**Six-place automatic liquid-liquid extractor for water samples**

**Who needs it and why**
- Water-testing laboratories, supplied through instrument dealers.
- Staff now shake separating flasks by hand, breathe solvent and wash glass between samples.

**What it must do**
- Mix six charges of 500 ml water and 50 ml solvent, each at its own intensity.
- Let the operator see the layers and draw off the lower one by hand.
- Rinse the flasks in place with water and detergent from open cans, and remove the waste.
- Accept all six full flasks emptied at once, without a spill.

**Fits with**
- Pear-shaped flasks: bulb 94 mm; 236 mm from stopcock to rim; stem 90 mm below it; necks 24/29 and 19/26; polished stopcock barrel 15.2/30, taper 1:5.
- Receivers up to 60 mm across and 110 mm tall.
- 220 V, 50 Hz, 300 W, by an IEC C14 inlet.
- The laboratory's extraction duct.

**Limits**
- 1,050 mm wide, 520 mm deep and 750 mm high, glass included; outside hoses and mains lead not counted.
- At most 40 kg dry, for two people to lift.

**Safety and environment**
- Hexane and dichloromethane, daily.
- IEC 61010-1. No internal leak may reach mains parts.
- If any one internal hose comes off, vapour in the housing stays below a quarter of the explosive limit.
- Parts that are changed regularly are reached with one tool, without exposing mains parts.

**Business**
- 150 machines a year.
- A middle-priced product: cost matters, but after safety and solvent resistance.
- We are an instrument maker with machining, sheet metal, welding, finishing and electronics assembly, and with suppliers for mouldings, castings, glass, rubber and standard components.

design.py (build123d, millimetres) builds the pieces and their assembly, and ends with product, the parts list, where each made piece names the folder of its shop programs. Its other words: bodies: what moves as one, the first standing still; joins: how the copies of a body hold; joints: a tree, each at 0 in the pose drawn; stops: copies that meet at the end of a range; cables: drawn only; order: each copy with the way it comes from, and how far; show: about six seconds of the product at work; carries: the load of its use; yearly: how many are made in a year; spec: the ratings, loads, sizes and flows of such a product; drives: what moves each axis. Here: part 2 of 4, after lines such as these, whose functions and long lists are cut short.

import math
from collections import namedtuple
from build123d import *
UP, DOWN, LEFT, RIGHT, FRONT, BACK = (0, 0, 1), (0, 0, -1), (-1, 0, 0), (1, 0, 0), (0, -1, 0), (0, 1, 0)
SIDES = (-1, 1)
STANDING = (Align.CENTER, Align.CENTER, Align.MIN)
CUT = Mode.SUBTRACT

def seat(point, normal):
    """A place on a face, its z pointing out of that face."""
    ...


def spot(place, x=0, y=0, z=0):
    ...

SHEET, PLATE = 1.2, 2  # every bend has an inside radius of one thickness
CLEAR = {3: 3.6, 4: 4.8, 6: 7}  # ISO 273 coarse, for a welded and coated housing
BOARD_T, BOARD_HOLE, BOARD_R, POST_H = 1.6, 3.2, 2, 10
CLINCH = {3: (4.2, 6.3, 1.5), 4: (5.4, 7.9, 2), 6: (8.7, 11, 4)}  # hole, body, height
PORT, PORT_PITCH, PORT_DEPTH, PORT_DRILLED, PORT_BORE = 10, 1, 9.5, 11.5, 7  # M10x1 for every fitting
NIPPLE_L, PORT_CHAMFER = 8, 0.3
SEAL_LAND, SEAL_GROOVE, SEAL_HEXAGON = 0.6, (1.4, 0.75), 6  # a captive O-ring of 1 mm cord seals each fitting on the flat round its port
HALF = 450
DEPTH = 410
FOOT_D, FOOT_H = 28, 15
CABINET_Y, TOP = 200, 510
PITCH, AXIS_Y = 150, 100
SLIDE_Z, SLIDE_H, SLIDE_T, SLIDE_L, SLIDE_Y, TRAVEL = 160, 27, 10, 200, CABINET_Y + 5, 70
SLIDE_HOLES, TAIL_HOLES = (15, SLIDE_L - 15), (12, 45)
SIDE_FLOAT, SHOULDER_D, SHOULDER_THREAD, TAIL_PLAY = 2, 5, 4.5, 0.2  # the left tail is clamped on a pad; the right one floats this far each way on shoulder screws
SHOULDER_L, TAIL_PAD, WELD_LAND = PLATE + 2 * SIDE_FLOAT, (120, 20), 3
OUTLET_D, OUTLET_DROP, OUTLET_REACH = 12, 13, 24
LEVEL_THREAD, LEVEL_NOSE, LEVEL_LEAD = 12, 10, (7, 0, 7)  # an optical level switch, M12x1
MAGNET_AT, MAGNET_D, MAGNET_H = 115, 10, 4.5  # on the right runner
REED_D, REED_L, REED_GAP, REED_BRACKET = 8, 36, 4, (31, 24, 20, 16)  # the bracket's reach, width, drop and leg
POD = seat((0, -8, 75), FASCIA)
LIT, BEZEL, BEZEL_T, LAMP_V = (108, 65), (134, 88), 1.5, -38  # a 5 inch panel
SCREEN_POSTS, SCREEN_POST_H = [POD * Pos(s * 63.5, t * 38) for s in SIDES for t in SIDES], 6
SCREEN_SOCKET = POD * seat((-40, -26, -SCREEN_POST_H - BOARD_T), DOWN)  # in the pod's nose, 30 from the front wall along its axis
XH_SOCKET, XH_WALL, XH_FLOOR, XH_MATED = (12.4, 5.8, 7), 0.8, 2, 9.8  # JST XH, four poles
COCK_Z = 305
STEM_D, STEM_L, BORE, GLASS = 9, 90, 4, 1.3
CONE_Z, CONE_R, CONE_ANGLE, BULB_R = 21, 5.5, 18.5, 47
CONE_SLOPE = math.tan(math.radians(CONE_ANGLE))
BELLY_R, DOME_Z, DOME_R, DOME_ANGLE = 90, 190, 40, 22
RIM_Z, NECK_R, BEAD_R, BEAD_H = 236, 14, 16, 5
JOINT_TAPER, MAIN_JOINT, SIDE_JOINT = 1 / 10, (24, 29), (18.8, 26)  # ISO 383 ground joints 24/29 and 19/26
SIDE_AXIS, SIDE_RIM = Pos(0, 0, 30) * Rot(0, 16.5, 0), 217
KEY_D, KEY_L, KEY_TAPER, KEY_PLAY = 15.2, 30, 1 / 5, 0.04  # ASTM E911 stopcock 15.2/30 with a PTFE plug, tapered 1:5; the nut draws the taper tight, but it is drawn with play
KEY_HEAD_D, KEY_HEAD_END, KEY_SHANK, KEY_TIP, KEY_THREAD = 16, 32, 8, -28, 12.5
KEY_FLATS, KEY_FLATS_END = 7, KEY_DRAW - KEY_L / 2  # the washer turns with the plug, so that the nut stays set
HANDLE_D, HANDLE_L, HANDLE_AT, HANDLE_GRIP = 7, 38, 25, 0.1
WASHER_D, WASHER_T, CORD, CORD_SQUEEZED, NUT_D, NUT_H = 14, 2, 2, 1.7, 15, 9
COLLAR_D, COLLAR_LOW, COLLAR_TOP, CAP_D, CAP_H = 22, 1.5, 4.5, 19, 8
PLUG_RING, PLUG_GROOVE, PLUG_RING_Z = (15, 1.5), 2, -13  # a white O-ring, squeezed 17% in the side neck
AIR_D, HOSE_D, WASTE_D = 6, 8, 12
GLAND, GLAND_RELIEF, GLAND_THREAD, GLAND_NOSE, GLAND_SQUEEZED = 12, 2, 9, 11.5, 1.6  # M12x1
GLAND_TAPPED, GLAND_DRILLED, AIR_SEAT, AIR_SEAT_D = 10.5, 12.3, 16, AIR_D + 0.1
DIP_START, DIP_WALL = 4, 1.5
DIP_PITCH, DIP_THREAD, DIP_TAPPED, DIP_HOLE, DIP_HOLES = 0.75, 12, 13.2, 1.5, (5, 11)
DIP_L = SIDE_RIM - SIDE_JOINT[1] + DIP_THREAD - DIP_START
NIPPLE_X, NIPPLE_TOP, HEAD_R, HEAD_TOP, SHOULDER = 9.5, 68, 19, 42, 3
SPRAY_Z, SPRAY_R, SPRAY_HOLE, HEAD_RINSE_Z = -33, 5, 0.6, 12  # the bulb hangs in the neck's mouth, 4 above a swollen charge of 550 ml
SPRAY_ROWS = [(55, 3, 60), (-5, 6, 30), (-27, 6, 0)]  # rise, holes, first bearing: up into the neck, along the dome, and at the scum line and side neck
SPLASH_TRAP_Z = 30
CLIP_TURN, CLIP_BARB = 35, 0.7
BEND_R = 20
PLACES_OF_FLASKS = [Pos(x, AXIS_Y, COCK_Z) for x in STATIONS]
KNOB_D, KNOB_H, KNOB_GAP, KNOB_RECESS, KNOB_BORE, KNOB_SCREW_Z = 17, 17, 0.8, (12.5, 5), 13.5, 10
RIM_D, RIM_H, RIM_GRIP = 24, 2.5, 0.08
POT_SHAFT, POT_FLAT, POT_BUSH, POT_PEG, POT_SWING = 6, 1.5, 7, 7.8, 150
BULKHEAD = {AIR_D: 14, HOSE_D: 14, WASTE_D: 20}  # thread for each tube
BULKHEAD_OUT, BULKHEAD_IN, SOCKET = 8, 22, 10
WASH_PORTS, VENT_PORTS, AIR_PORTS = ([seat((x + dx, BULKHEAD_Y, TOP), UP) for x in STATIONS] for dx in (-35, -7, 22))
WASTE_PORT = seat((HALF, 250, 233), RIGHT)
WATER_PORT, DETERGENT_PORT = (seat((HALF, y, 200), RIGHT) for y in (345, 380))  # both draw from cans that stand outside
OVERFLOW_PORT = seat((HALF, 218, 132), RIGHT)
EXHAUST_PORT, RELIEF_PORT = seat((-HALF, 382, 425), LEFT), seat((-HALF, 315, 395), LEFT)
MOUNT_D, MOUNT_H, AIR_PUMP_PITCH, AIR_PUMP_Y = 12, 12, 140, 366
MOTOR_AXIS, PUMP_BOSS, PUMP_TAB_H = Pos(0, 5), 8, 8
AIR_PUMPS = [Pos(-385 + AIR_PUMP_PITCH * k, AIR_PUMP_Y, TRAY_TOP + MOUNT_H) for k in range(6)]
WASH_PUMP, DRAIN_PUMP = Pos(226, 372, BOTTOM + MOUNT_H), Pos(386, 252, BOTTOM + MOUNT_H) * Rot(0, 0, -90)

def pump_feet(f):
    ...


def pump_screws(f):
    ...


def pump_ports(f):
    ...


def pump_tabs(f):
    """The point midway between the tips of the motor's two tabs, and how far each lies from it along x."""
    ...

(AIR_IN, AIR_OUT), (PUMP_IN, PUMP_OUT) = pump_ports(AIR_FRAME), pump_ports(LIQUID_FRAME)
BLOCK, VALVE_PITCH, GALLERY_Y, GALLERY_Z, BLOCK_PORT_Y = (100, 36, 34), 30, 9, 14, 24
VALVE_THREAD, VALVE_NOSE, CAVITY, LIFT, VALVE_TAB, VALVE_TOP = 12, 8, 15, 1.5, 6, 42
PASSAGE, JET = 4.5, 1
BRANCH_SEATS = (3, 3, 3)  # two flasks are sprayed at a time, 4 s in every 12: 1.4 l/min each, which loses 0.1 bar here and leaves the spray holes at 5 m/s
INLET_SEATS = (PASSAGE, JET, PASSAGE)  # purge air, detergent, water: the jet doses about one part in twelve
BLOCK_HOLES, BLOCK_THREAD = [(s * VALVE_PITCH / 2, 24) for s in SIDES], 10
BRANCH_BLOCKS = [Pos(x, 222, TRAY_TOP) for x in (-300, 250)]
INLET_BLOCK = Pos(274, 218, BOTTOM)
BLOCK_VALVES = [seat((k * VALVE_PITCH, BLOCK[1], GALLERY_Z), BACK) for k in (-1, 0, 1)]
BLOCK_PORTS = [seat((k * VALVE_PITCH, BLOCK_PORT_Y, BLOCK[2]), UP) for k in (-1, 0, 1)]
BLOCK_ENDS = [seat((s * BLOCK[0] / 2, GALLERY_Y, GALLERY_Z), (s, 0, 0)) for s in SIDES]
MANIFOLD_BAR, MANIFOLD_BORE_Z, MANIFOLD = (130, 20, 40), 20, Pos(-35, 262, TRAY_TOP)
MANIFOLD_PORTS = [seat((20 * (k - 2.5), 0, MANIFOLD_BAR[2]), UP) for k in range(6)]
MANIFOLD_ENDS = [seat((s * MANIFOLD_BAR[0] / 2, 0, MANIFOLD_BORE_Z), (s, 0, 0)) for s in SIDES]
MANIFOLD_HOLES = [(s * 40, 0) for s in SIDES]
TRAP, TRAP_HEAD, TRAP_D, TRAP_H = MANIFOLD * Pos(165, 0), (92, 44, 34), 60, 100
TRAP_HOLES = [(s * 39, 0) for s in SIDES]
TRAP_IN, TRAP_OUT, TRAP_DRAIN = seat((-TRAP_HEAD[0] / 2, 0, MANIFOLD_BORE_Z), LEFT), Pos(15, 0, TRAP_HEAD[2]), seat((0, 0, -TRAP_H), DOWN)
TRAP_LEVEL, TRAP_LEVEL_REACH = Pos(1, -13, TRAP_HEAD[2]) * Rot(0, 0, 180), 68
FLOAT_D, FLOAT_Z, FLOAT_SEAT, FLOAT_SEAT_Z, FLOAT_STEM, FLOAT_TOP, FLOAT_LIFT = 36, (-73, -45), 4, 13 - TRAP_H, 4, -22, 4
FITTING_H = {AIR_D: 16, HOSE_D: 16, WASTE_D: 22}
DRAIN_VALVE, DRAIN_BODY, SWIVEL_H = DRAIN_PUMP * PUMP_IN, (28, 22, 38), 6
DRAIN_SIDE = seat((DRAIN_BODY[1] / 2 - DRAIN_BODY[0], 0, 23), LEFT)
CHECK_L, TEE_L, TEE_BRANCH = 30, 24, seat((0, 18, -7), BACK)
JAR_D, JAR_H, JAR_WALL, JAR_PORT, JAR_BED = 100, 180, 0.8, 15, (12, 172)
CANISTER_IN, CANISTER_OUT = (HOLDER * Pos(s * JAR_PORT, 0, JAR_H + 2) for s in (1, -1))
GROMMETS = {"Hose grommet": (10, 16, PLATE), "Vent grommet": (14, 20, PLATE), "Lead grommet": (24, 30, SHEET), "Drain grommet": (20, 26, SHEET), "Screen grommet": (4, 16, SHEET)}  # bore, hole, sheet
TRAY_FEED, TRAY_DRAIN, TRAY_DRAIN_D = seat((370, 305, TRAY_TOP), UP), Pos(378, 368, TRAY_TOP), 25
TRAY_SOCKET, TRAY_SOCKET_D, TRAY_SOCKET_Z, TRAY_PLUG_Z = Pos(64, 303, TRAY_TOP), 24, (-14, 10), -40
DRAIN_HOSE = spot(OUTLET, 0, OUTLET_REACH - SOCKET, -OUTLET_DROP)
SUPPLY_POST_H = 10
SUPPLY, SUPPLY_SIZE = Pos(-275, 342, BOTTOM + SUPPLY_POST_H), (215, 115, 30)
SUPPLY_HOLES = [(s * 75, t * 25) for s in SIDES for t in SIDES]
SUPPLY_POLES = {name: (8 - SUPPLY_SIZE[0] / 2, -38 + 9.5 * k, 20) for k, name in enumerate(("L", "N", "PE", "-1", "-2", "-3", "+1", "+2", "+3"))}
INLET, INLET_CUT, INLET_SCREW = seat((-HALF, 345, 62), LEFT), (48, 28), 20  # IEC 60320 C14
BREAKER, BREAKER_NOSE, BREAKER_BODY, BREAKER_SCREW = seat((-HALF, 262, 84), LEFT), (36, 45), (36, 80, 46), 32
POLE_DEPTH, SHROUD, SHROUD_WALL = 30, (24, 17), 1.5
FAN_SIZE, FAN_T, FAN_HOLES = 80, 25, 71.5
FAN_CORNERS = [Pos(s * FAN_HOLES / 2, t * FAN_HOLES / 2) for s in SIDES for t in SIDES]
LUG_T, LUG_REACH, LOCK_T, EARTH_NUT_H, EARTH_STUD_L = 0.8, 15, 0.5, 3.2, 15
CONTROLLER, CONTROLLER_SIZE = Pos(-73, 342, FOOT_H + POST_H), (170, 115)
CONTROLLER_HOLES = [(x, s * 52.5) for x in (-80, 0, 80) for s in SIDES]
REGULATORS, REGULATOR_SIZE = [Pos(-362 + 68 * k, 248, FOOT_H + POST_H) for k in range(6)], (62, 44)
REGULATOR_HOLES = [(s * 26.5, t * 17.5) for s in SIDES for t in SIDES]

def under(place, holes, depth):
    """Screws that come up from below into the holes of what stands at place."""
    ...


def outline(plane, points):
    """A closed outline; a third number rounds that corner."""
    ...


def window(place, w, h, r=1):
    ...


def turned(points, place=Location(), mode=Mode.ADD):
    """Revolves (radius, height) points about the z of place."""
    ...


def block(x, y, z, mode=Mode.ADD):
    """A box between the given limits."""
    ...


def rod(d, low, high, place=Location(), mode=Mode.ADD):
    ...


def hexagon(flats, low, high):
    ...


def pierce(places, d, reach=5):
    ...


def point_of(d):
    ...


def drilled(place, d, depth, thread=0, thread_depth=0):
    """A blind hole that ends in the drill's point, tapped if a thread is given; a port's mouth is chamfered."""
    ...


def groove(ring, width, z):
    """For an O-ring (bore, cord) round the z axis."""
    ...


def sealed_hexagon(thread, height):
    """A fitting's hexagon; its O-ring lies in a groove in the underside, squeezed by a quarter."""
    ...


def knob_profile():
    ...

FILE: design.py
KNOB_SCREW, KNOB_DOT = seat((0, -KNOB_D / 2, KNOB_SCREW_Z), FRONT), seat((0, 4.5, KNOB_H), UP)


def make_knob():
    with BuildPart() as knob:  # knurled, also under the rim
        turned(knob_profile())
        rod(3, POT_SHAFT / 2 - KNOB_D / 2 - 1, 1, KNOB_SCREW, CUT)  # set screw
        drilled(KNOB_DOT, 2, 0.6)  # pointer
    return knob.part


def rim_profile():
    bore = (KNOB_D - RIM_GRIP) / 2
    return [(bore, 0), (RIM_D / 2, 0), (RIM_D / 2, 1), (RIM_D / 2 - 1.5, RIM_H), (bore + 0.3, RIM_H), (bore, RIM_H - 0.3)]


def make_knob_rim():
    with BuildPart() as rim:
        turned(rim_profile())
    return rim.part


# ---------------------------------------------------------------- stopcock, side plug and dip tube


def key_radius(z):
    return (KEY_D + (z - KEY_L / 2) * KEY_TAPER) / 2


def key_profile():
    small, large, head = KEY_FLATS_END + 0.5, KEY_L / 2 + 2, KEY_HEAD_D / 2
    return [(0, KEY_TIP), (KEY_SHANK / 2 - 0.6, KEY_TIP), (KEY_SHANK / 2, KEY_TIP + 0.6), (KEY_SHANK / 2, small), (key_radius(small) - KEY_PLAY / 2, small),
            (key_radius(large) - KEY_PLAY / 2, large), (head, large + 0.5), (head, KEY_HEAD_END - 1), (head - 1, KEY_HEAD_END), (0, KEY_HEAD_END)]


def make_stopcock_plug():
    """Its bore lies along the handle: level is shut, upright is open."""
    with BuildPart() as plug:
        turned(key_profile())
        for s in SIDES:
            block((-KEY_SHANK, KEY_SHANK), (s * KEY_FLATS / 2, s * KEY_SHANK), (KEY_TIP, KEY_FLATS_END), CUT)
        pierce([seat((0, 0, 0), RIGHT)], BORE, KEY_D)
        pierce([seat((0, 0, HANDLE_AT), RIGHT)], HANDLE_D - HANDLE_GRIP, KEY_D)
    return plug.part


def handle_profile():
    r, half = HANDLE_D / 2, HANDLE_L / 2
    return [(0, -half), (r - 0.8, -half), (r, 0.8 - half), (r, half - 0.8), (r - 0.8, half), (0, half)]


def make_stopcock_handle():
    with BuildPart() as handle:  # its middle is knurled
        turned(handle_profile())
    return handle.part


WASHER_HOLE = (KEY_SHANK + 0.2, KEY_FLATS + 0.2, 2)


def make_stopcock_washer():
    with BuildPart() as washer:
        rod(WASHER_D, 0, WASHER_T)
        extrude(window(Location(), *WASHER_HOLE), WASHER_T, mode=CUT)
    return washer.part


def nut_profile():
    r = NUT_D / 2
    return [(KEY_SHANK / 2, 0), (r - 0.5, 0), (r, 0.5), (r, NUT_H - 2), (r - 2, NUT_H), (KEY_SHANK / 2, NUT_H)]


def make_stopcock_nut():
    with BuildPart() as nut:
        turned(nut_profile())
    return nut.part


def joint_radius(joint, z):
    """Of a ground joint, z above its mouth."""
    return (joint[0] + z * JOINT_TAPER) / 2


def side_plug_profile():
    tip, r = -SIDE_JOINT[1], COLLAR_D / 2
    return [(0, tip), (joint_radius(SIDE_JOINT, tip) - 0.5, tip), (joint_radius(SIDE_JOINT, tip + 0.5), tip + 0.5), (joint_radius(SIDE_JOINT, COLLAR_LOW), COLLAR_LOW),
            (r, COLLAR_LOW), (r, COLLAR_TOP - 0.8), (r - 0.8, COLLAR_TOP), (0, COLLAR_TOP)]


def make_side_plug():
    """The dip tube is screwed in from below, tight on the end of its thread; the cap wedges an O-ring onto the air tube."""
    tip, top = -SIDE_JOINT[1], Pos(0, 0, COLLAR_TOP)
    with BuildPart() as plug:
        turned(side_plug_profile())
        groove(PLUG_RING, PLUG_GROOVE, PLUG_RING_Z)
        rod(AIR_D - DIP_PITCH, tip, COLLAR_TOP, mode=CUT)
        rod(AIR_D, tip, tip + DIP_TAPPED, mode=CUT)
        rod(GLAND, -GLAND_TAPPED, 0, top, CUT)
        drilled(top, GLAND - 1, GLAND_DRILLED)
        drilled(top, AIR_SEAT_D, AIR_SEAT)
    return plug.part


def cap_profile():
    nose, r, head = GLAND / 2 - 0.7, GLAND / 2, CAP_D / 2
    return [(AIR_SEAT_D / 2, -GLAND_NOSE), (nose, -GLAND_NOSE), (nose, -GLAND_THREAD), (r, 0.7 - GLAND_THREAD), (r, -GLAND_RELIEF), (nose, -GLAND_RELIEF), (nose, 0),
            (head, 0), (head, CAP_H - 1), (head - 1, CAP_H), (AIR_SEAT_D / 2, CAP_H)]


def make_gland_cap():
    with BuildPart() as cap:
        turned(cap_profile())
    return cap.part


DIP_DRILLINGS = [seat((0, 0, z), way) for z, way in zip(DIP_HOLES, (RIGHT, BACK))]


def make_dip_tube():
    with BuildPart() as tube:
        rod(AIR_D, 0, DIP_L)
        rod(AIR_D - 2 * DIP_WALL, 0, DIP_L, mode=CUT)
        pierce(DIP_DRILLINGS, DIP_HOLE)
    return tube.part


# ---------------------------------------------------------------- valve blocks and boards


def valve_block_holes(seats):
    """Place, drill, depth, thread, its depth and pitch. Each valve shuts the seat between the gallery and its port."""
    core = PORT - PORT_PITCH
    return ([(p, core, BLOCK[0] / 2 + 1, PORT, PORT_DEPTH, PORT_PITCH) for p in BLOCK_ENDS]
            + [(p, VALVE_THREAD - 1, CAVITY, VALVE_THREAD, PORT_DEPTH, 1) for p in BLOCK_VALVES]
            + [(p, core, PORT_DRILLED, PORT, PORT_DEPTH, PORT_PITCH) for p in BLOCK_PORTS]
            + [(p * Pos(0, 0, -CAVITY), d, BLOCK[1] - GALLERY_Y - CAVITY, 0, 0, 0) for p, d in zip(BLOCK_VALVES, seats)]
            + [(p, PASSAGE, BLOCK[2] - GALLERY_Z, 0, 0, 0) for p in BLOCK_PORTS]
            + [(p, 3.3, BLOCK_THREAD + 2.5, 4, BLOCK_THREAD, 0.7) for p in under(Location(), BLOCK_HOLES, 0)])


def drilled_block(seats):
    with BuildPart() as bar:
        Box(*BLOCK, align=(Align.CENTER, Align.MIN, Align.MIN))
        for hole in valve_block_holes(seats):
            drilled(*hole[:5])
    return bar.part


def make_valve_block():
    return drilled_block(BRANCH_SEATS)


def make_inlet_block():
    return drilled_block(INLET_SEATS)


def manifold_holes():
    core = PORT - PORT_PITCH
    return ([(p, core, MANIFOLD_BAR[0] / 2 + 1, PORT, PORT_DEPTH, PORT_PITCH) for p in MANIFOLD_ENDS]
            + [(p, core, PORT_DRILLED, PORT, PORT_DEPTH, PORT_PITCH) for p in MANIFOLD_PORTS]
            + [(p, PORT_BORE, MANIFOLD_BAR[2] - MANIFOLD_BORE_Z, 0, 0, 0) for p in MANIFOLD_PORTS]
            + [(p, 3.3, BLOCK_THREAD + 2.5, 4, BLOCK_THREAD, 0.7) for p in under(Location(), MANIFOLD_HOLES, 0)])


def make_vent_manifold():
    with BuildPart() as bar:
        Box(*MANIFOLD_BAR, align=STANDING)
        for hole in manifold_holes():
            drilled(*hole[:5])
    return bar.part


def bare_board(size, holes):
    with BuildPart() as board:
        extrude(window(Location(), *size, BOARD_R), BOARD_T)
        pierce([Pos(*h) for h in holes], BOARD_HOLE)
    return board.part


def make_controller():
    return bare_board(CONTROLLER_SIZE, CONTROLLER_HOLES)


def make_regulator():
    return bare_board(REGULATOR_SIZE, REGULATOR_HOLES)


# ---------------------------------------------------------------- bought glassware and clips

COCK_AXIS = Rot(0, 90, 0)


def pear(wall, stem, neck):
    """Half the section of stem, cone, bulb and neck, wall inside the outer face."""
    r, waist = BULB_R - wall, CONE_R - wall / math.cos(math.radians(CONE_ANGLE))
    dome = DOME_Z - wall * math.tan(math.radians(45 - DOME_ANGLE / 2))
    shoulder = dome + (r - neck[0][0]) * math.tan(math.radians(DOME_ANGLE))
    bulb = [(waist, CONE_Z), (r, CONE_Z + (r - waist) / CONE_SLOPE, BELLY_R - wall), (r, dome, DOME_R - wall), (neck[0][0], shoulder, 5 + wall)]
    return outline(Plane.XZ, [(0, -STEM_L), *stem, *bulb, *neck, (0, RIM_Z)])


def make_flask():
    socket, side_socket = RIM_Z - MAIN_JOINT[1], SIDE_RIM - SIDE_JOINT[1]
    throat, side_throat, half = joint_radius(MAIN_JOINT, -MAIN_JOINT[1]), joint_radius(SIDE_JOINT, -SIDE_JOINT[1]), KEY_L / 2
    with BuildPart() as flask:
        bead = [(NECK_R, RIM_Z - BEAD_H), (BEAD_R, RIM_Z - BEAD_H), (BEAD_R, RIM_Z - 1), (BEAD_R - 1, RIM_Z)]
        revolve(pear(0, [(STEM_D / 2, -STEM_L), (STEM_D / 2, 9)], bead), Axis.Z)
        turned([(0, 120), (9, 120), (9, side_socket - 8), (side_throat + 2.2, side_socket), (11.5, SIDE_RIM - 4), (13.5, SIDE_RIM - 4), (13.5, SIDE_RIM - 1), (12.5, SIDE_RIM), (0, SIDE_RIM)], SIDE_AXIS)
        turned([(0, -half), (key_radius(-half) + 3, -half), (key_radius(half) + 2, half), (0, half)], COCK_AXIS)
        revolve(pear(GLASS, [(2.75, -STEM_L), (2.75, -12), (BORE / 2, -9), (BORE / 2, 9)], [(throat, socket + 1), (throat + 0.1, socket + 2), (MAIN_JOINT[0] / 2, RIM_Z)]), Axis.Z, mode=CUT)
        turned([(0, 119), (7.5, 119), (7.5, side_socket - 6), (side_throat, side_socket), (SIDE_JOINT[0] / 2, SIDE_RIM), (0, SIDE_RIM)], SIDE_AXIS, CUT)
        turned([(0, -half), (key_radius(-half), -half), (key_radius(half), half), (0, half)], COCK_AXIS, CUT)
    return flask.part


def make_head():
    """The left nipple feeds a spray bulb in the neck's mouth. The right one vents the flask through a splash trap, which opens toward the wall and drains back."""
    tip, vent = -MAIN_JOINT[1], Pos(NIPPLE_X, 0)
    slant = Pos(0, 0, 16) * Rot(0, -math.degrees(math.atan2(NIPPLE_X, 20)), 0)
    with BuildPart() as head:
        turned([(8.5, tip), (joint_radius(MAIN_JOINT, tip), tip), (joint_radius(MAIN_JOINT, SHOULDER), SHOULDER), (10.5, SHOULDER), (10.5, 24, 2), (HEAD_R, 26, 3), (HEAD_R, HEAD_TOP - 3, 4), (15, HEAD_TOP, 3),
                (0, HEAD_TOP), (0, HEAD_TOP - 2), (14, HEAD_TOP - 2), (HEAD_R - 2, HEAD_TOP - 5), (HEAD_R - 2, 28), (8.5, 26)])
        for s in SIDES:
            turned([(0, HEAD_TOP - 1), (3.5, HEAD_TOP - 1), (3.5, 52), (2.8, 54), (2.8, 59), (3.3, 60), (2.6, NIPPLE_TOP), (0, NIPPLE_TOP)], Pos(s * NIPPLE_X, 0))
        for d, mode in ((6, Mode.ADD), (3.4, CUT)):
            rod(d, SPRAY_Z, 16, mode=mode)
            rod(d, 0, math.hypot(NIPPLE_X, 20), slant, mode)
            rod(d, 36, NIPPLE_TOP if mode == CUT else HEAD_TOP - 1, Pos(-NIPPLE_X, 0), mode)
            with Locations((0, 0, 16), (-NIPPLE_X, 0, 36)):
                Sphere(d / 2 + 0.3, mode=mode)
            with Locations((0, 0, SPRAY_Z)):
                Sphere(SPRAY_R - GLASS * (mode == CUT), mode=mode)
        rod(6, SPLASH_TRAP_Z, HEAD_TOP - 1, vent)
        rod(3.4, SPLASH_TRAP_Z + GLASS, NIPPLE_TOP, vent, CUT)
        rod(3, 0, 4, vent * seat((0, 0, SPLASH_TRAP_Z + 6), RIGHT), CUT)
        pierce([vent * Pos(0, 0, SPLASH_TRAP_Z)], 1.2, 2)
        for rise, count, first in SPRAY_ROWS:
            for k in range(count):
                rod(SPRAY_HOLE, 0, SPRAY_R + 0.5, Pos(0, 0, SPRAY_Z) * Rot(0, 0, first + 360 / count * k) * Rot(0, 90 - rise, 0), CUT)
        pierce([Pos(0, 0, HEAD_RINSE_Z) * Rot(30 * s, 0, 0) * seat((0, 0, 0), (0, s, 0)) * Pos(0, 0, 2.5) for s in SIDES], SPRAY_HOLE, 2.2)  # rinse the head itself
    return head.part


def make_joint_clip():
    """Two sprung horseshoes, one under the neck's bead and one on the head's shoulder; it opens toward +y."""
    outer, low, high, rail = BEAD_R + 3.5, -BEAD_H - 3, SHOULDER + 3, 3
    with BuildPart() as clip:
        for z, grip in ((low, NECK_R), (SHOULDER, 10.5)):
            with BuildSketch(Plane.XY.offset(z)):
                Circle(outer)
                for s in SIDES:
                    with Locations((s * 19.5, 13)):
                        SlotOverall(18, 4, rotation=s * 40)
                Circle(grip, mode=CUT)
                gap = grip - CLIP_BARB
                Polygon((-gap, 0), (gap, 0), (gap, 7), (22, 26), (-22, 26), (-gap, 7), align=None, mode=CUT)
            extrude(amount=rail)
        for s in SIDES:
            rod(3.6, low, high, Pos(s * 24.6, 17.3))
            for a in (0, 55):
                rod(3, low, high, Rot(0, 0, -s * a) * Pos(s * (outer - 1.6), 0))
    return clip.part


def make_bend_clip():
    """Holds the air tube round a corner, so that it doesn't kink."""
    with BuildPart() as clip:
        with BuildSketch(Plane.XZ.rotated((0, 0, -40))):
            with Locations((BEND_R, 0)):
                Circle(AIR_D / 2 + 2)
                Circle(AIR_D / 2 + 0.1, mode=CUT)
                Rectangle(AIR_D, AIR_D - 2.5, align=(Align.MIN, Align.CENTER), mode=CUT)
        revolve(axis=Axis.Z, revolution_arc=80)
    return clip.part


# ---------------------------------------------------------------- bought units


def pump_crankcase(f):
    half = f.case / 2
    with BuildPart() as case:
        block((-half, half), (f.front, f.back), (0, f.case))
        fillet(case.edges().filter_by(Axis.Y), 3)
        block((7.5 - half, half - 7.5), (f.front, f.back - 4), (9, f.case - 4), CUT)
        rod(16, f.case - 4, f.case, MOTOR_AXIS, CUT)
        for foot in pump_feet(f):
            rod(4, 0, 7, Pos(*foot), CUT)
        pierce(pump_screws(f), 3, 9)
    return case.part


def pump_head(f):
    half = f.case / 2
    with BuildPart() as head:
        block((-half, half), (f.front - f.head, f.front), (0, f.case))
        fillet(head.edges().filter_by(Axis.Y), 3)
        turned([(0, -f.throw - 1), (half / 2, -f.throw - 1), (half - 4, -1), (half - 4, 0), (0, 0)], seat((0, f.front, half), BACK), CUT)  # the diaphragm's chamber
        for port in pump_ports(f):
            rod(PORT + SEAL_HEXAGON, -PUMP_BOSS - 1, 0, port)
            rod(PORT, -PORT_DEPTH, 0, port, CUT)
            rod(5, -half - PUMP_BOSS - 2, 0, port, CUT)
            rod(4, 0, f.head / 2, seat((port.position.X, port.position.Y, half + 0.5), BACK), CUT)
        pierce(pump_screws(f), CLEAR[3], f.head + 1)
    return head.part


def pump_cover(f):
    half, front = f.case / 2, f.front - f.head
    with BuildPart() as cover:
        block((-half, half), (front - 5, front), (0, f.case))
        fillet(cover.edges().filter_by(Axis.Y), 3)
        for screw in pump_screws(f):
            rod(5.6, f.head + 5, f.head + 7, screw)
            rod(3, -7, f.head, screw)
    return cover.part


def pump_motor(f):
    r, low, top, tab = f.motor_d / 2, f.case, f.case + f.motor_l, pump_tabs(f)[1]
    with BuildPart() as motor:
        turned([(2.55, low - 4), (8, low - 4), (8, low), (r, low), (r, top, 1.5), (7, top), (7, top + 3), (2.55, top + 3), (2.55, top - 6), (r - 6.5, top - 6), (r - 6.5, low + 6), (2.55, low + 6)], MOTOR_AXIS)
        with Locations(*[MOTOR_AXIS * Pos(s * tab, 0, top) for s in SIDES]):
            Box(0.8, 4.8, PUMP_TAB_H, align=STANDING)
    return motor.part


def pump_crank(f):
    """Armature, shaft, counterweight and the eccentric with its ball bearing."""
    top, half = f.case + f.motor_l, f.case / 2
    sweep = half - 8.5
    with BuildPart() as crank:
        rod(5, half - 6, top + 2)
        rod(f.motor_d - 14, f.case + 6.1, top - 18)
        rod(10, top - 18, top - 6.1)
        rod(2 * (sweep - f.throw - 1), half - 3.5, half + 3.5, Pos(0, f.throw))
        rod(2 * (sweep - f.throw - 2), half + 5, half + 11, Pos(0, -f.throw - 2))
    return crank.part


def make_rubber_mount():
    with BuildPart() as mount:
        rod(MOUNT_D, 0, MOUNT_H)
        rod(4, MOUNT_H, MOUNT_H + 6)
        rod(4, 0, 6, mode=CUT)
    return mount.part


def make_supply_post():
    with BuildPart() as post:
        hexagon(8, 0, SUPPLY_POST_H)
        rod(4, SUPPLY_POST_H, SUPPLY_POST_H + 5)
        rod(4, 0, 6, mode=CUT)
    return post.part


def make_valve_coil():
    with BuildPart() as coil:
        sealed_hexagon(VALVE_THREAD, 5)
        rod(VALVE_THREAD, -VALVE_NOSE, 0)
        turned([(0, 5), (12, 5, 1), (12, 35, 1), (0, 35)])
        rod(6.1, -VALVE_NOSE, 18 + LIFT, mode=CUT)
        for s in SIDES:
            block((s * VALVE_TAB - 0.4, s * VALVE_TAB + 0.4), (-2.4, 2.4), (35, VALVE_TOP))
    return coil.part


def make_valve_plunger():
    tip = -CAVITY - point_of(VALVE_THREAD - 1)
    with BuildPart() as plunger:
        turned([(0, tip + point_of(2)), (1, tip + point_of(2)), (3, tip + point_of(6)), (3, 18), (0, 18)])
    return plunger.part


def make_drain_valve_body():
    """The nipple swivels in the body and is tightened by its own hexagon; the body's corners also swing 1.2 clear of the motor."""
    length, width, height = DRAIN_BODY
    with BuildPart() as body:
        sealed_hexagon(PORT, SWIVEL_H)
        block((width / 2 - length, width / 2), (-width / 2, width / 2), (SWIVEL_H, height))
        rod(PORT, -NIPPLE_L, 0)
        drilled(Pos(0, 0, height), VALVE_THREAD - 1, CAVITY, VALVE_THREAD, PORT_DEPTH)
        rod(5, -NIPPLE_L, height - CAVITY, mode=CUT)
        rod(PORT, -PORT_DEPTH, 0, DRAIN_SIDE, CUT)
        rod(PORT_BORE - 1, -length + width / 2 + 4, 0, DRAIN_SIDE, CUT)
    return body.part


def fitting(tube):
    height = FITTING_H[tube]
    with BuildPart() as part:
        sealed_hexagon(PORT, 5)
        rod(PORT, -NIPPLE_L, 0)
        rod(tube + 4, 5, height - 2)
        rod(tube + 3, height - 2, height)
        rod(tube, height - SOCKET, height, mode=CUT)
        rod(min(PORT_BORE, tube - 2), -PORT_DEPTH, height, mode=CUT)
    return part.part


def make_blanking_plug():
    with BuildPart() as plug:
        sealed_hexagon(PORT, 4)
        rod(PORT, -NIPPLE_L, 0)
    return plug.part


def make_air_filter():
    with BuildPart() as part:
        rod(PORT, -NIPPLE_L, 0)
        hexagon(13, 0, 4)
        turned([(0, 4), (7, 4), (5.5, 22, 2), (0, 22)])
        rod(PORT_BORE, -PORT_DEPTH, 18, mode=CUT)
        pierce([seat((0, 0, z), way) for z in (9, 14) for way in (RIGHT, BACK)], 2.5, 8)
    return part.part


def bulkhead(tube):
    thread = BULKHEAD[tube]
    with BuildPart() as part:
        rod(thread, -BULKHEAD_IN, 0)
        hexagon(thread + 3, 0, 4)
        rod(thread - 1, 4, BULKHEAD_OUT - 1.5)
        rod(thread, BULKHEAD_OUT - 1.5, BULKHEAD_OUT)
        rod(tube, BULKHEAD_OUT - SOCKET, BULKHEAD_OUT, mode=CUT)
        rod(tube, -BULKHEAD_IN, SOCKET - BULKHEAD_IN, mode=CUT)
        rod(tube - 2, -BULKHEAD_IN, 0, mode=CUT)
    return part.part


def nut(thread, flats, height):
    with BuildPart() as part:
        hexagon(flats, 0, height)
        rod(thread, 0, height, mode=CUT)
    return part.part


def check_valve(tube):
    """Its stem goes into a bulkhead's socket; the duckbill inside isn't drawn"""
    r = tube / 2
    with BuildPart() as valve:
        turned([(r - 1, SOCKET), (r, SOCKET), (r, -2), (r + 4, -5), (r + 4, 8 - CHECK_L), (r + 2.5, 6 - CHECK_L), (r + 2.5, -CHECK_L), (r, -CHECK_L), (r, SOCKET - CHECK_L), (r - 1, SOCKET - CHECK_L)])
    return valve.part


def make_vent_tee():
    """Its stem goes into the vent's bulkhead; the run takes the check valve, the branch the vacuum breaker."""
    r, branch = HOSE_D / 2, spot(TEE_BRANCH).Y
    with BuildPart() as tee:
        turned([(0, SOCKET), (r, SOCKET), (r, 0), (r + 3, 0), (r + 3, -TEE_L), (0, -TEE_L)])
        rod(HOSE_D + 5, -branch, 0, TEE_BRANCH)
        rod(HOSE_D - 2, -TEE_L, SOCKET, mode=CUT)
        rod(HOSE_D, -TEE_L, SOCKET - TEE_L, mode=CUT)
        rod(HOSE_D - 3, -branch, 0, TEE_BRANCH, CUT)
        rod(HOSE_D, -SOCKET, 0, TEE_BRANCH, CUT)
    return tee.part


def make_vacuum_breaker():
    """Lets air in by the holes in its cap; the film flap and the filter behind them aren't drawn"""
    r = HOSE_D / 2
    with BuildPart() as valve:
        turned([(r - 1, -SOCKET), (r, -SOCKET), (r, 2), (r + 6, 5), (r + 6, 14, 1), (0, 14), (0, 12.5), (r + 4.5, 12.5), (r + 4.5, 6), (r - 1, 3)])
        with Locations(Pos(0, 0, 14)), PolarLocations(5, 6):
            Hole(1.5, 2)
    return valve.part


def level_switch(reach):
    """The prism at its tip sees liquid; the lead leaves at the side."""
    with BuildPart() as switch:
        sealed_hexagon(LEVEL_THREAD, 4)
        rod(2 * LEVEL_LEAD[0], 4, 11)
        turned([(0, 0), (LEVEL_THREAD / 2, 0), (LEVEL_THREAD / 2, -LEVEL_NOSE), (4, -LEVEL_NOSE), (4, 4 - reach), (0, -reach)])
    return switch.part


def make_home_switch():
    with BuildPart() as switch:
        turned([(0, 0), (REED_D / 2 - 0.6, 0), (REED_D / 2, 0.6), (REED_D / 2, REED_L), (0, REED_L)])
    return switch.part


def make_home_magnet():
    with BuildPart() as magnet:
        turned([(0, -SHOULDER_THREAD), (2, -SHOULDER_THREAD), (2, 0), (MAGNET_D / 2, 0), (MAGNET_D / 2, MAGNET_H), (0, MAGNET_H)])
    return magnet.part


def make_shoulder_screw():
    r, top = SHOULDER_D / 2, SHOULDER_L + 3
    with BuildPart() as screw:
        turned([(0, -SHOULDER_THREAD), (1.6, -SHOULDER_THREAD), (2, 0.4 - SHOULDER_THREAD), (2, 0), (r, 0), (r, SHOULDER_L), (4, SHOULDER_L), (4, top, 0.4), (0, top)])
        with BuildSketch(Plane.XY.offset(top)):
            RegularPolygon(1.25, 6, major_radius=False)
        extrude(amount=-2, mode=CUT)
    return screw.part


def make_drain_elbow():
    mouth = seat((0, 0, -OUTLET_DROP), BACK)
    with BuildPart() as elbow:
        rod(20, -OUTLET_DROP - 6, 0)
        rod(WASTE_D + 4, 0, OUTLET_REACH, mouth)
        rod(OUTLET_D, -7, 0, mode=CUT)
        rod(9, -OUTLET_DROP - 4.6, 0, mode=CUT)
        rod(8.5, 0, OUTLET_REACH, mouth, CUT)
        rod(WASTE_D, OUTLET_REACH - SOCKET, OUTLET_REACH, mouth, CUT)
    return elbow.part

def make_drain_screw():
    """Its strainer keeps back what the drain valve's lift wouldn't pass."""
    with BuildPart() as screw:
        turned([(4.5, -7.5), (OUTLET_D / 2, -7.5), (OUTLET_D / 2, 0), (10, 0), (10, 0.4), (8, 0.8), (0, 0.8), (0, 0), (4.5, 0)])
        pierce([Location(), *PolarLocations(1.8, 6), *PolarLocations(3.6, 12)], 1.2, 1)
    return screw.part


def make_catch_pot():
    """The inlet turns down into the bowl; gas leaves at the top, and liquid by the spout, whose seat a float keeps shut against the gas."""
    r, down, bore = TRAP_D / 2, Pos(-12, 0), WASTE_D - 3
    with BuildPart() as pot:
        Box(*TRAP_HEAD, align=STANDING)
        turned([(0, -TRAP_H), (6.5, -TRAP_H), (6.5, 12 - TRAP_H), (r, 27 - TRAP_H), (r, 4), (0, 4)])
        turned([(0, -TRAP_H), (FLOAT_SEAT / 2, -TRAP_H), (FLOAT_SEAT / 2, FLOAT_SEAT_Z), (r - 2, 28 - TRAP_H), (r - 2, 1), (0, 1)], mode=CUT)
        rod(2 * FLOAT_STEM, FLOAT_TOP - 10, 1)  # guides the float
        rod(FLOAT_STEM + 0.2, FLOAT_TOP - 10, FLOAT_TOP + FLOAT_LIFT, mode=CUT)
        rod(LEVEL_THREAD, -LEVEL_NOSE - 2, 0, TRAP_LEVEL, CUT)
        rod(9, -TRAP_HEAD[2], 0, TRAP_LEVEL, CUT)
        rod(bore + 4, -25, 1, down)
        rod(bore, -25, MANIFOLD_BORE_Z + 5, down, CUT)
        rod(bore - 0.5, -down.position.X - TRAP_HEAD[0] / 2, 0, TRAP_IN, CUT)
        rod(bore, -TRAP_HEAD[2], 0, TRAP_OUT, CUT)
        for port, tube in ((TRAP_IN, WASTE_D), (TRAP_OUT, WASTE_D), (TRAP_DRAIN, HOSE_D)):
            rod(tube, -SOCKET, 0, port, CUT)
        for hole in TRAP_HOLES:
            rod(4, 0, BLOCK_THREAD, Pos(*hole), CUT)
    return pot.part


def make_drain_float():
    """Hollow, with a needle below; it lifts in 21 mm of hexane or 14 of water. Drawn solid"""
    (low, high), r, stem = FLOAT_Z, FLOAT_D / 2, FLOAT_STEM / 2
    tip = FLOAT_SEAT_Z - FLOAT_SEAT / 2
    with BuildPart() as part:
        turned([(0, tip), (3, tip + 3), (3, low), (r, low, 3), (r, high, 3), (stem, high), (stem, FLOAT_TOP), (0, FLOAT_TOP)])
    return part.part


def make_carbon_canister():
    """The inlet leads down to the bottom of the bed."""
    r, inside = JAR_D / 2, JAR_D / 2 - JAR_WALL
    with BuildPart() as canister:
        turned([(0, 0), (r, 0, 5), (r, JAR_H, 5), (0, JAR_H)])
        turned([(0, JAR_WALL), (inside, JAR_WALL, 5 - JAR_WALL), (inside, JAR_H - JAR_WALL, 5 - JAR_WALL), (0, JAR_H - JAR_WALL)], mode=CUT)
        rod(WASTE_D - 1, 8, JAR_H, Pos(JAR_PORT, 0))
        for s in SIDES:
            rod(WASTE_D + 5, JAR_H, JAR_H + SOCKET + 2, Pos(s * JAR_PORT, 0))
            rod(WASTE_D, JAR_H + 2, JAR_H + SOCKET + 2, Pos(s * JAR_PORT, 0), CUT)
            rod(WASTE_D - 3, 7, JAR_H + 3, Pos(s * JAR_PORT, 0), CUT)
    return canister.part


def make_carbon_bed():
    """Granules between two sieves, drawn as one block"""
    with BuildPart() as bed:
        rod(JAR_D - 2 * JAR_WALL, *JAR_BED)
        rod(WASTE_D - 1, *JAR_BED, Pos(JAR_PORT, 0), CUT)
    return bed.part


def make_tray_socket():
    low, top = TRAY_SOCKET_Z
    with BuildPart() as part:
        hexagon(TRAY_SOCKET_D + 4, 0, 4)
        rod(TRAY_SOCKET_D, low, top)
        rod(TRAY_SOCKET_D - 4, low, low + 10, mode=CUT)
        block((-1, 1), (TRAY_SOCKET_D / 2 - 3.5, TRAY_SOCKET_D / 2 - 1), (low, low + 10))  # key
    return part.part


def make_tray_plug():
    low = TRAY_SOCKET_Z[0]
    with BuildPart() as plug:
        rod(TRAY_SOCKET_D + 2, TRAY_PLUG_Z, low)
        rod(TRAY_SOCKET_D - 4 + PIN_GRIP, low, low + 9)
        block((-1.2, 1.2), (TRAY_SOCKET_D / 2 - 3.7, TRAY_SOCKET_D / 2), (low, low + 9), CUT)
    return plug.part


def grommet(name):
    bore, hole, sheet = GROMMETS[name]
    with BuildPart() as part:
        turned([(bore / 2, 2), (hole / 2 + 2.5, 2, 1), (hole / 2 + 2.5, 0), (hole / 2, 0), (hole / 2, -sheet), (hole / 2 + 1.5, -sheet), (hole / 2 + 1.5, -sheet - 0.5), (hole / 2 - 0.5, -sheet - 2), (bore / 2, -sheet - 2)])
    return part.part


def make_slide_rail():
    """Along y, its back on x = 0; the slot in its web ends the travel both ways."""
    with BuildPart() as rail:
        block((1 - SLIDE_T, 0), (0, SLIDE_L), (-SLIDE_H / 2, SLIDE_H / 2))
        block((-7.6, -5), (0, SLIDE_L), (-11.05, 11.05), CUT)
        block((-SLIDE_T, -5), (0, SLIDE_L), (-8.5, 8.5), CUT)
        block((-5, -2), (95, 101 + TRAVEL), (-3.2, 3.2), CUT)
        pierce([seat((0, y, 0), RIGHT) for y in SLIDE_HOLES], 4, 6)
    return rail.part


RUNNER_HOLES = [seat((-SLIDE_T, y, 0), LEFT) for y in (*(y - TRAVEL for y in TAIL_HOLES), MAGNET_AT)]


def make_slide_runner():
    with BuildPart() as runner:
        block((-SLIDE_T, -5.05), (-TRAVEL, SLIDE_L - TRAVEL), (-8, 8))
        block((-7.55, -5.05), (-TRAVEL, SLIDE_L - TRAVEL), (-11, 11))
        block((-5.05, -2.5), (95, 101), (-3, 3))
        pierce(RUNNER_HOLES, 4, 6)
    return runner.part


def make_screen_panel():
    with BuildPart() as panel:
        block((-60.5, 60.5), (-35.5, 40.5), (-SCREEN_POST_H, -SHEET - 0.3))
        extrude(window(Pos(0, 0, -SHEET - 0.3), *LIT), SHEET + 1)
        rod(3, -SCREEN_POST_H, BEZEL_T, Pos(0, LAMP_V))
        block((-3, 3), (LAMP_V - 2, -35), (-SCREEN_POST_H, -SCREEN_POST_H + 2))
    return panel.part


def make_screen_board():
    back, header, (length, width, height) = -SCREEN_POST_H - BOARD_T, POD.inverse() * SCREEN_SOCKET, XH_SOCKET
    with BuildPart() as board:
        extrude(window(Pos(0, 0, back), 136, 85, 2), BOARD_T)
        block((-10, 10), (-10, 10), (back - 2, back))
        with Locations(header):
            Box(*XH_SOCKET, align=STANDING)
        with Locations(header * Pos(0, 0, XH_FLOOR)):
            Box(length - 2 * XH_WALL, width - 2 * XH_WALL, height, align=STANDING, mode=CUT)
        pierce([POD.inverse() * p * Pos(0, 0, back) for p in SCREEN_POSTS], BOARD_HOLE)
    return board.part


def make_screen_plug():
    length, width, height = XH_SOCKET
    with BuildPart() as plug:
        with Locations(Pos(0, 0, XH_FLOOR)):
            Box(length - 2 * XH_WALL + PIN_GRIP, width - 2 * XH_WALL + PIN_GRIP, XH_MATED - XH_FLOOR, align=STANDING)
        with Locations(Pos(0, 0, XH_MATED - 1)):
            Box(length, width, 1, align=STANDING)
    return plug.part


POT_LUGS = (0, 0, -SHEET - 14)


def make_pot_case():
    """A lug in the can stops the wiper at both ends of its swing."""
    with BuildPart() as case:
        rod(17, -SHEET - 9, -SHEET)
        rod(POT_BUSH, -SHEET, 5)
        block((POT_PEG - 0.6, POT_PEG + 0.5), (-1.3, 1.3), (-SHEET, 0))
        block((-5, 5), (-2.5, 2.5), (POT_LUGS[2], -SHEET - 9))  # three-pole socket
        rod(14, -SHEET - 8, -SHEET - 3, mode=CUT)
        rod(POT_SHAFT, -SHEET - 4, 5, mode=CUT)
        extrude(sector(-90, 180 - POT_SWING - 10, 4, 7.5, -SHEET - 8), 5, dir=UP)
    return case.part


def sector(middle, half, inner, outer, z):
    corner = lambda r, a: (r * math.cos(math.radians(middle + a)), r * math.sin(math.radians(middle + a)))
    return outline(Plane.XY.offset(z), [corner(inner, -half), corner(outer, -half), corner(outer, half), corner(inner, half)])


def make_pot_shaft():
    with BuildPart() as shaft:
        rod(POT_SHAFT - 0.05, -SHEET - 7.9, KNOB_GAP + KNOB_BORE - 0.5)
        rod(7.4, -SHEET - 7.9, -SHEET - 3.1)
        extrude(sector(90, 10, 3, 6.5, -SHEET - 7), 3, dir=UP)
        block((-4, 4), (-4, -POT_FLAT), (7, 20), CUT)
    return shaft.part


def make_power_supply():
    length, width, height = SUPPLY_SIZE
    with BuildPart() as supply:
        Box(*SUPPLY_SIZE, align=STANDING)
        block((-length / 2, 17 - length / 2), (-width / 2 + 2, width / 2 - 2), (6, height), CUT)
        block((1 - length / 2, 15 - length / 2), (-44, 44), (6, 18))
        for x, y, z in SUPPLY_POLES.values():
            rod(6.5, 18, z, Pos(x, y))
        rod(56, height - 3, height, Pos(55, 15), CUT)
        rod(26, height - 3, height, Pos(55, 15))
        for hole in SUPPLY_HOLES:
            rod(4, 0, 6, Pos(*hole), CUT)
    return supply.part


INLET_TABS = {"L": (-16, 6, -30), "N": (-16, -6, -30), "PE": (14, 0, -30)}
INLET_PINS, PIN_GRIP = [(13.5, -7), (13.5, 7), (9.5, 0)], 0.04  # IEC 60320 C14: blades 4 x 2, 14 apart


def make_mains_inlet():
    with BuildPart() as inlet:
        extrude(window(Location(), INLET_CUT[0] + 8, 2 * INLET_SCREW + 9, 4), 2)
        extrude(window(Location(), *INLET_CUT), -23)
        block((1, 22), (-11.5, 11.5), (-15, 2), CUT)  # socket
        for x, y in INLET_PINS:
            block((x - 2, x + 2), (y - 1, y + 1), (-15, -2))
        block((-21, -10), (-9, 9), (2, 5))  # rocker
        block((-8, -1), (-11, 11), (2, 3))  # fuse drawer
        for x, y, z in INLET_TABS.values():
            block((x - 2.4, x + 2.4), (y - 0.4, y + 0.4), (z, -23))
        pierce([Pos(0, s * INLET_SCREW) for s in SIDES], CLEAR[3])
    return inlet.part


def make_mains_plug():
    with BuildPart() as plug:
        block((1.2, 21.8), (-11.3, 11.3), (-15, 3))
        for x, y in INLET_PINS:  # its contacts grip the blades
            block((x - 2, x + 2), (y - 1 + PIN_GRIP / 2, y + 1 - PIN_GRIP / 2), (-15, 0), CUT)
        turned([(0, 3), (12, 3), (10, 26), (5, 30), (4.5, 42), (0, 42)], Pos(11.5, 0))
    return plug.part


BREAKER_POLES = {(s, t): (s * 9, t * BREAKER_BODY[1] / 2, -POLE_DEPTH) for s in SIDES for t in SIDES}
SHROUDS = [seat(spot(BREAKER, 0, t * BREAKER_BODY[1] / 2, -POLE_DEPTH), (0, 0, -t)) * Rot(0, 0, 90 + 90 * t) for t in SIDES]


def make_breaker():
    width, height, depth = BREAKER_BODY
    with BuildPart() as breaker:
        block((-width / 2, width / 2), (-height / 2, height / 2), (-SHEET - depth, -SHEET))
        extrude(window(Pos(0, 0, -SHEET), *BREAKER_NOSE), 5)
        block((-15, 15), (2, 9), (3, 11))  # toggle
        block((5, 14), (-17, -11), (3, 5.5))  # test button
        for s in SIDES:
            rod(3, -SHEET - 8, -SHEET, Pos(0, s * BREAKER_SCREW), CUT)
        for x, y, z in BREAKER_POLES.values():
            block((x - 3.5, x + 3.5), (y - 1, y + 1), (z - 3.5, z + 3.5), CUT)
    return breaker.part


def make_terminal_cover():
    """Shut on top; both wires leave by a slot toward the back."""
    (depth, height), width = SHROUD, BREAKER_BODY[0]
    with BuildPart() as cover:
        Box(depth, width, height, align=STANDING)
        Box(depth - 2 * SHROUD_WALL, width - 2 * SHROUD_WALL, height - SHROUD_WALL, align=STANDING, mode=CUT)
        block((-1.6, 1.6), (0, width), (0, height - SHROUD_WALL), CUT)
    return cover.part


FAN_LEAD = (FAN_SIZE / 2, 20, -SHEET - FAN_T + 3)


def make_fan_frame():
    low = -SHEET - FAN_T
    with BuildPart() as frame:
        extrude(window(Pos(0, 0, low), FAN_SIZE, FAN_SIZE, 4), FAN_T)
        rod(FAN_SIZE - 3, low, 0, mode=CUT)
        with Locations(Pos(0, 0, -SHEET - 1.5), Pos(0, 0, -SHEET - 1.5) * Rot(0, 0, 90)):
            Box(FAN_SIZE - 1, 4, 3)
        rod(32, -SHEET - 3, -SHEET)
        rod(24, low + 5, -SHEET)  # stator
        rod(3.05, low, -SHEET - 2, mode=CUT)
        pierce(FAN_CORNERS, 4, 30)
    return frame.part


def make_fan_impeller():
    low = -SHEET - FAN_T
    with BuildPart() as impeller:
        turned([(0, low + 2), (16, low + 2), (16, -SHEET - 4), (12.5, -SHEET - 4), (12.5, low + 4.9), (1.5, low + 4.9), (1.5, -SHEET - 3), (0, -SHEET - 3)])
        with Locations(*[Rot(0, 0, 360 / 7 * k) * Pos(25, 0, low + 11.5) * Rot(50, 0, 0) for k in range(7)]):
            Box(23, 18, 1.2)
    return impeller.part


def make_ring_lug():
    with BuildPart() as lug:
        rod(8, 0, LUG_T)
        block((0, LUG_REACH), (-2, 2), (0, LUG_T))
        block((8, LUG_REACH), (-2, 2), (0, 4))
        rod(4.3, 0, LUG_T, mode=CUT)
    return lug.part


def make_lock_washer():
    with BuildPart() as washer:
        rod(8, 0, LOCK_T)
        rod(4.3, 0, LOCK_T, mode=CUT)
        with PolarLocations(4, 8):
            Box(2, 0.9, 2 * LOCK_T, mode=CUT)
    return washer.part


def make_foot():
    with BuildPart() as foot:
        turned([(0, -10), (3, -10), (3, 0), (FOOT_D / 2, 0), (FOOT_D / 2 - 2, FOOT_H, 2), (0, FOOT_H)])
    return foot.part


def button_screw(d, length):
    head, height, key = {3: (5.7, 1.65, 2), 4: (7.6, 2.2, 2.5)}[d]
    with BuildPart() as screw:
        turned([(0, -length), (0.39 * d, -length), (d / 2, 0.12 * d - length), (d / 2, 0), (head / 2, 0), (head / 2, 0.15 * height), (0.45 * head, 0.45 * height), (0.24 * head, height), (0, height)])
        with BuildSketch(Plane.XY.offset(height)):
            RegularPolygon(key / 2, 6, major_radius=False)
        extrude(amount=-0.6 * height, mode=CUT)
    return screw.part


def clinch_nut(d):
    shank, body, height = CLINCH[d]
    with BuildPart() as part:
        turned([(d / 2, -0.9), (shank / 2, -0.9), (shank / 2, 0), (body / 2, 0), (body / 2, height), (d / 2, height)])
    return part.part


def sleeve(d, bore, low, high):
    """Standoffs, the earth stud and set screws."""
    with BuildPart() as part:
        rod(d, low, high)
        if bore:
            rod(bore, low, high, mode=CUT)
    return part.part


def o_ring(bore, cord=CORD):
    with BuildPart() as ring:
        Torus((bore + cord) / 2, cord / 2)
    return ring.part


# ---------------------------------------------------------------- hoses and leads


def corner_of(a, b, c, radius):
    """Where a line from a over b to c bends: the arc's start, middle and end with their directions, and its centre."""
    into, out = (b - a).normalized(), (c - b).normalized()
    half = math.radians(into.get_angle(out)) / 2
    inward, reach = (out - into).normalized(), radius * math.tan(half)
    centre = b + inward * (radius / math.cos(half))
    return [(b - into * reach, into), (centre - inward * radius, (into + out).normalized()), (b + out * reach, out)], centre


def line(d, finish, points, radius=None, first="frame"):
    """A hose or lead through the points, its corners rounded by one radius or a list of them. What lies in front of the cabinet is on the body first."""
    points = [Vector(p) for p in points]
    stops = [(points[0], (points[1] - points[0]).normalized())]
    for a, b, c, r in zip(points, points[1:], points[2:], radius if isinstance(radius, list) else [radius] * len(points)):
        if (b - a).get_angle(c - b) > 1:
            stops += corner_of(a, b, c, r or 3.3 * d)[0]
    stops.append((points[-1], (points[-1] - points[-2]).normalized()))
    stops = [s for s, t in zip(stops, stops[1:]) if (t[0] - s[0]).length > 1] + stops[-1:]
    return {"d": d, "finish": finish, "through": [[first if p.Y < CABINET_Y else "frame", [round(v, 2) for v in p], [round(v, 3) for v in way]] for p, way in stops]}


def level(point, z):
    return Vector(point.X, point.Y, z)


def mouth(place, tube=HOSE_D):
    """Where a tube ends in the fitting at place."""
    return spot(place, z=FITTING_H[tube] - SOCKET)


def outer_end(port):
    return spot(port, z=BULKHEAD_OUT - SOCKET)


def inner_end(port):
    return spot(port, z=SOCKET - BULKHEAD_IN)


def check_end(port, tee=0):
    """Where a tube ends in the check valve behind a bulkhead."""
    return spot(port, z=SOCKET - BULKHEAD_IN - tee - CHECK_L)


def air_line(flask, port):
    """From the side plug over two bend clips to the cabinet."""
    return [spot(flask * SIDE_AXIS, z=SIDE_RIM + COLLAR_TOP - AIR_SEAT), spot(flask * SIDE_AXIS, z=SIDE_RIM + 52), spot(port, z=72), outer_end(port)]


def bend_clips(points):
    for a, b, c in zip(points, points[1:], points[2:]):
        arc, centre = corner_of(a, b, c, BEND_R)
        outward = (arc[1][0] - centre).normalized()
        yield Location(Plane(centre, x_dir=outward, z_dir=outward.cross(arc[1][1])))


def head_hose(flask, side, port):
    start, end = spot(flask, side * NIPPLE_X, 0, RIM_Z + NIPPLE_TOP - 12), outer_end(port)
    crown = Vector(0.6 * start.X + 0.4 * end.X, AXIS_Y + 58, COCK_Z + RIM_Z + NIPPLE_TOP + 52)
    way = level(end - start, 0).normalized()
    return {"d": HOSE_D, "finish": LINED_HOSE, "through": [["frame", list(p), list(w)] for p, w in ((start, UP), (start + Vector(0, 0, 14), UP), (crown, way), (level(end, TOP + 50), DOWN), (end, DOWN))]}


# The heads' hoses are lined with FEP, and each has a support sleeve in its push-in socket, which isn't drawn
# The other vent and waste hoses are convoluted PTFE with plain cuffs (least bend radius 15 for 8 mm, 25 for 12 mm), drawn smooth
LINED_HOSE, PTFE_TUBE, PU_TUBE, WIRE_D, MAINS_D, SOCKET_H = "#e4e4e0 plastic", "#eeeeea plastic", "#9fc4e4 plastic", 1.8, 2.6, 7
WHITE_RUBBER, EARTH_WIRE, SWITCH_LEAD, SWITCH_D, DRAIN_LOOP_R, VENT_BEND_R = "#f0f0ec rubber", "#9acd32 plastic", "#50545c plastic", 3, 50, 24


def station_hoses():
    """Air: filter, pump, check valve, bulkhead, side plug. Vent: head, bulkhead, tee, check valve, and downhill to the manifold. Wash: branch block, check valve, bulkhead, head."""
    # At the draw-off the vacuum breaker on the tee lets air in above the liquid: it opens at 1 mbar, and the full stem alone draws 9.
    out = []
    branches = [b * p for b in BRANCH_BLOCKS for p in BLOCK_PORTS]
    for k, flask in enumerate(PLACES_OF_FLASKS):
        out += [head_hose(flask, -1, WASH_PORTS[k]), head_hose(flask, 1, VENT_PORTS[k]), line(AIR_D, PTFE_TUBE, air_line(flask, AIR_PORTS[k]), BEND_R)]
        a, b = mouth(AIR_PUMPS[k] * AIR_OUT, AIR_D), check_end(AIR_PORTS[k])
        out.append(line(AIR_D, PTFE_TUBE, [a, level(a, 424), level(b, 434), b]))
        a, b, lane = mouth(MANIFOLD * MANIFOLD_PORTS[k]), check_end(VENT_PORTS[k], TEE_L), (363, 374, 385, 387, 376, 365)[k]
        out.append(line(HOSE_D, PTFE_TUBE, [a, level(a, lane), *[Vector(b.X, a.Y, lane + 6)] * (k != 2), level(b, 422), b], VENT_BEND_R))
        a, b = mouth(branches[k]), check_end(WASH_PORTS[k])
        out.append(line(HOSE_D, PU_TUBE, [a, level(a, 358), Vector((a.X + b.X) / 2, (222, 222, 222, 210, 218, 222)[k], 390), level(b, 432), b]))
    return out


def wash_hoses():
    """Water and detergent are drawn from open cans, each through a check valve: inlet block, pump, branch blocks."""
    left, right = (mouth(b * BLOCK_ENDS[k]) for b, k in zip(BRANCH_BLOCKS, (1, 0)))
    out = [line(HOSE_D, PU_TUBE, [left, right])]
    a, b, through = mouth(WASH_PUMP * PUMP_OUT), mouth(BRANCH_BLOCKS[1] * BLOCK_ENDS[1]), spot(TRAY_FEED)
    knee = Vector(through.X, b.Y, b.Z)
    out.append(line(HOSE_D, PU_TUBE, [a, level(a, 228), level(through, 240), level(through, 352), level(knee, 352), knee, b]))
    a, b = mouth(INLET_BLOCK * BLOCK_ENDS[0]), mouth(WASH_PUMP * PUMP_IN)
    knee = a - Vector(38, 0, 0)
    out.append(line(HOSE_D, PU_TUBE, [a, knee, knee + Vector(0, 55, 35), knee + Vector(0, 55, 100), level(b, 130), b]))
    for port, inlet, bend in ((DETERGENT_PORT, BLOCK_PORTS[1], 300), (WATER_PORT, BLOCK_PORTS[2], 335)):
        a, b = check_end(port), mouth(INLET_BLOCK * inlet)
        out.append(line(HOSE_D, PU_TUBE, [a, Vector(bend, a.Y, a.Z), level(b, 140), b]))
    a = outer_end(WATER_PORT)
    out.append(line(HOSE_D, WHITE_RUBBER, [a, a + Vector(42, 0, 0), (HALF + 28, 290, 60), (HALF + 8, 220, HOSE_D / 2), (HALF + 8, 0, HOSE_D / 2), (HALF - 30, -55, HOSE_D / 2)]))
    a = outer_end(DETERGENT_PORT)
    out.append(line(HOSE_D, PU_TUBE, [a, a + Vector(42, 0, 0), (HALF + 14, a.Y, HOSE_D / 2), (HALF + 14, DEPTH + 30, HOSE_D / 2)]))
    return out


def vent_hoses():
    """Manifold, catch pot, carbon, and out to the hood's duct. The pot empties by its float. The relief valve opens only if the carbon or the exhaust is blocked, and has a hose of its own to the duct."""
    # Six pumps give 24 l/min against 5 mbar, or 32 with dichloromethane on spent carbon. The relief valve opens at 70: 2 N on a side plug, whose O-ring holds about 8 N.
    # A flask that is washed while shut overflows this way at 1.4 l/min, with 3.5 N on its side plug; the pot's level switch stops the pumps at 80 ml, with 80 more to spare.
    out = [line(WASTE_D, PTFE_TUBE, [mouth(MANIFOLD * MANIFOLD_ENDS[1], WASTE_D), spot(TRAP * TRAP_IN, z=-SOCKET)])]
    a, b = spot(TRAP * TRAP_OUT, z=-SOCKET), spot(CANISTER_IN)
    out.append(line(WASTE_D, PTFE_TUBE, [a, level(a, 362), level(b, 362), b]))
    a, b = spot(CANISTER_OUT), inner_end(EXHAUST_PORT)
    out.append(line(WASTE_D, PTFE_TUBE, [a, level(a, b.Z), Vector(a.X - 150, b.Y, b.Z), b]))
    a = outer_end(EXHAUST_PORT)
    out.append(line(WASTE_D, PTFE_TUBE, [a, a - Vector(52, 0, 0), (-HALF - 62, 370, 130), (-HALF - 70, 312, 25), (-HALF - 145, 250, WASTE_D / 2), (-HALF - 150, 170, WASTE_D / 2)]))
    a, b = mouth(MANIFOLD * MANIFOLD_ENDS[0]), check_end(RELIEF_PORT)
    out.append(line(HOSE_D, PTFE_TUBE, [a, a - Vector(40, 0, 0), (a.X - 60, a.Y + 24, b.Z - 35), (a.X - 90, b.Y, b.Z), b]))
    a = outer_end(RELIEF_PORT)
    out.append(line(HOSE_D, PTFE_TUBE, [a, a - Vector(38, 0, 0), (-HALF - 22, DEPTH, 250), (-HALF - 22, DEPTH, HOSE_D / 2), (-HALF - 22, DEPTH + 30, HOSE_D / 2)]))
    a, b = spot(TRAP * TRAP_DRAIN, z=-SOCKET), inner_end(OVERFLOW_PORT)
    out.append(line(HOSE_D, PTFE_TUBE, [a, level(a, b.Z + 20), Vector(a.X + 50, b.Y, b.Z + 14), b - Vector(50, 0, 0), b]))
    a = outer_end(OVERFLOW_PORT)
    out.append(line(HOSE_D, PTFE_TUBE, [a, a + Vector(40, 0, 0), (HALF + 16, 320, 80), (HALF + 54, 370, HOSE_D / 2), (HALF + 54, DEPTH + 30, HOSE_D / 2)]))  # to a can below the bench
    return out


def drain_loop(outward=0, up=0):
    """The ends and corners of the drain hose's U, or of a lead that is tied along it."""
    a, b = DRAIN_HOSE + Vector(-outward, 0, up), mouth(DRAIN_VALVE * DRAIN_SIDE, WASTE_D) + Vector(outward, 0, up)
    apex = b.Y + SOCKET + 3 + DRAIN_LOOP_R + outward
    return [a, Vector(a.X, apex, a.Z), Vector(b.X, apex, b.Z), b]


def waste_hoses():
    """Trough, valve, pump, outlet. The drain hose slides through its grommet, and its U rolls back by half the trough's travel."""
    # The trough holds 4.0 l, so six full flasks dumped at once stay in it even with the power off. At 0.9 l its level switch starts the drain and holds the wash back.
    out = [line(WASTE_D, PTFE_TUBE, drain_loop(), DRAIN_LOOP_R, "trough")]
    a, b = mouth(DRAIN_PUMP * PUMP_OUT, WASTE_D), inner_end(WASTE_PORT)
    out.append(line(WASTE_D, PTFE_TUBE, [a, level(a, 172), Vector(a.X + 12, b.Y, b.Z), b]))
    a = outer_end(WASTE_PORT)
    out.append(line(WASTE_D, PTFE_TUBE, [a, a + Vector(58, 0, 0), (a.X + 52, a.Y + 30, 120), (a.X + 30, a.Y + 80, WASTE_D / 2), (a.X + 30, DEPTH + 30, WASTE_D / 2)]))
    return out
